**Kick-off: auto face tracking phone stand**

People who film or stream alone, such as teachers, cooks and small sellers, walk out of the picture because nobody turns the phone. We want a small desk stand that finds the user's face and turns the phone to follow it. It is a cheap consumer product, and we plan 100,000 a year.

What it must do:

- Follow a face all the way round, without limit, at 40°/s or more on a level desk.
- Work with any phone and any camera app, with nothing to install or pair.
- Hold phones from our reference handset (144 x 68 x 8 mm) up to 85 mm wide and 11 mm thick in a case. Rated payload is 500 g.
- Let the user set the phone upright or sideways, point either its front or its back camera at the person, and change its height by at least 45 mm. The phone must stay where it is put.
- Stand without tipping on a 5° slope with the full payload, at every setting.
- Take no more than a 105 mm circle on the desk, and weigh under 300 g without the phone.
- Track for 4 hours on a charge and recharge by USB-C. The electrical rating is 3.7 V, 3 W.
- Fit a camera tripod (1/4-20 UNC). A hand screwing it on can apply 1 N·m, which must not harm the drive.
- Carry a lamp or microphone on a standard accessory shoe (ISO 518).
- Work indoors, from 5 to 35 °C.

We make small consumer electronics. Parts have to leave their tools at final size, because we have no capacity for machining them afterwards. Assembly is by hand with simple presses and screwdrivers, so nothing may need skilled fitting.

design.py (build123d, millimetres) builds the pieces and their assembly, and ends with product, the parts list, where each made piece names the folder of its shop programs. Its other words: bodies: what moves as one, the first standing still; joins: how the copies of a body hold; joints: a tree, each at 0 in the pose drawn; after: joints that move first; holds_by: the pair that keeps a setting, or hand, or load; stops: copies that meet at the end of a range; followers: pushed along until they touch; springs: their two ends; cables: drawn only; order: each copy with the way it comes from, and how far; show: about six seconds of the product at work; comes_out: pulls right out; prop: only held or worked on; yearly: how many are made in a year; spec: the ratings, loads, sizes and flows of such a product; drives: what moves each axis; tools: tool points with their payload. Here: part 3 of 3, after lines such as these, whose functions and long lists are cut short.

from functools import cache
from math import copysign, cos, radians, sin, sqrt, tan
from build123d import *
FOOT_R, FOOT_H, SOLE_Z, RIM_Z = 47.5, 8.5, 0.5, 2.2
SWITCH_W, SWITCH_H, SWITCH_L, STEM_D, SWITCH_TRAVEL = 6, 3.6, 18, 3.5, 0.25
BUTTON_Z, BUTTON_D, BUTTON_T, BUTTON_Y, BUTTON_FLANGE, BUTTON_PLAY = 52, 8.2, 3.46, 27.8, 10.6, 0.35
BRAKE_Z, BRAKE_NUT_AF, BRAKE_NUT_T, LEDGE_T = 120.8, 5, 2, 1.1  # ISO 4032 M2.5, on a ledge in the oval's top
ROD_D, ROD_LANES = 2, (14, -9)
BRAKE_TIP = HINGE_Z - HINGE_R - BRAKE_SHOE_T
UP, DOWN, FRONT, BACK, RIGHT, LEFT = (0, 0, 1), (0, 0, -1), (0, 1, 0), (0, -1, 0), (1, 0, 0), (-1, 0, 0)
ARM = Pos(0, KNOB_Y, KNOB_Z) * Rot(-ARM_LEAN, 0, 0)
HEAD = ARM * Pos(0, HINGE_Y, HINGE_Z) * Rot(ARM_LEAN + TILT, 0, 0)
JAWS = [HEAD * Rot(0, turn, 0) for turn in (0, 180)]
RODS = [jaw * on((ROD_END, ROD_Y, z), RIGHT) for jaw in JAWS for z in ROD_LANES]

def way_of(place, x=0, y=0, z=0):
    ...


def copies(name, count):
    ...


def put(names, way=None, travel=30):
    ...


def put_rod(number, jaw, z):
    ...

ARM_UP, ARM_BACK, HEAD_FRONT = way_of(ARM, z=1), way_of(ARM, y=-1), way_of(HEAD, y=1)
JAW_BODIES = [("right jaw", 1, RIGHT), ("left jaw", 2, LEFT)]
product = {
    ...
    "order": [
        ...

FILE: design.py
        *({"group": body, "steps": [put(f"Jaw-{k}"), put(f"Jaw pad-{k}", (-way[0], 0, 0))]} for body, k, way in JAW_BODIES),
        *({"group": f"rod {k + 1}", "steps": [put(f"Rod-{k + 1}"), put(f"Jaw spring-{k + 1}", way_of(place, z=1), 60)]} for k, place in enumerate(RODS)),
        {"group": "head", "steps": [
            put("Knuckle-1"), put("Clamp block-1", HEAD_FRONT), put("Wave washer-1", HEAD_FRONT), put("Swivel keeper-1", HEAD_FRONT), put("Swivel screw-1", HEAD_FRONT),
            *(put_rod(k + 1, JAWS[k // 2], ROD_LANES[k % 2]) for k in range(len(RODS))), put("Detent ball-1", HEAD_FRONT), put("Detent spring-1", HEAD_FRONT),
            put("Clamp cover-1", HEAD_FRONT), put(copies("Clamp screw", 4), HEAD_FRONT), put("Back pad-1", HEAD_FRONT), put("@right jaw", RIGHT), put("@left jaw", LEFT),
            put("Friction washer-1", RIGHT, 8), put("Friction washer-2", LEFT, 8)]},
        {"group": "arm", "steps": [
            put("Arm-1"), put("Brake nut-1", ARM_BACK), {"put": ["Brake screw-1"], "path": [way_of(ARM, z=BRAKE_Z - BRAKE_TIP - 0.05), way_of(ARM, y=-20)]},
            put("Brake shoe-1", ARM_UP), put("@head", ARM_UP), put("Hinge nut-1", LEFT),
            put("Hinge washer-1", RIGHT), put("Disc springs-1", RIGHT), put("Hinge screw-1", RIGHT), put("Hinge plug-1", RIGHT)]},
        put("@arm", ARM_BACK, 60),
        {"group": "knob", "steps": [put("Knob screw-1"), put("Knob-1", ARM_BACK)]},
        put("@knob", ARM_BACK),
        {"group": "foot", "steps": [put("Foot stud-1"), put("Foot-1", DOWN), put("Foot pad-1", DOWN)]},
        put("@foot", DOWN),
        put("Phone-1", way_of(HEAD, z=1), 100),
    ],
    "show": [
        {"move": {"button": BUTTON_PLAY + SWITCH_TRAVEL}, "light": True, "seconds": 0.3},
        {"move": {"button": 0, "lens aim": 14, "pan": 50}, "seconds": 1.2},
        {"move": {"pan": -10, "brake": -90}, "seconds": 1.4},
        {"move": {"tilt": 16, "right jaw": 10, "left jaw": 10}, "seconds": 0.7},
        {"move": {"right jaw": 0, "left jaw": 0}, "seconds": 0.3},
        {"move": {"roll": 90, "knob": 180}, "seconds": 0.8},
        {"move": {"height": -34, "tilt": 0}, "seconds": 0.8},
        {"move": {"knob": 0, "brake": 0, "pan": 80}, "seconds": 2},
    ],
    "spec": {
        "grams": 265,
        "size": [2 * FOOT_R, 2 * FOOT_R, None],
        "mates": [["Tripod nut-1", "1/4-20"]],
        "volts": 3.7, "watts": 3,
        "loads": [{"on": "Clamp cover-1", "newtons": 5, "way": list(DOWN)}],
    },
}
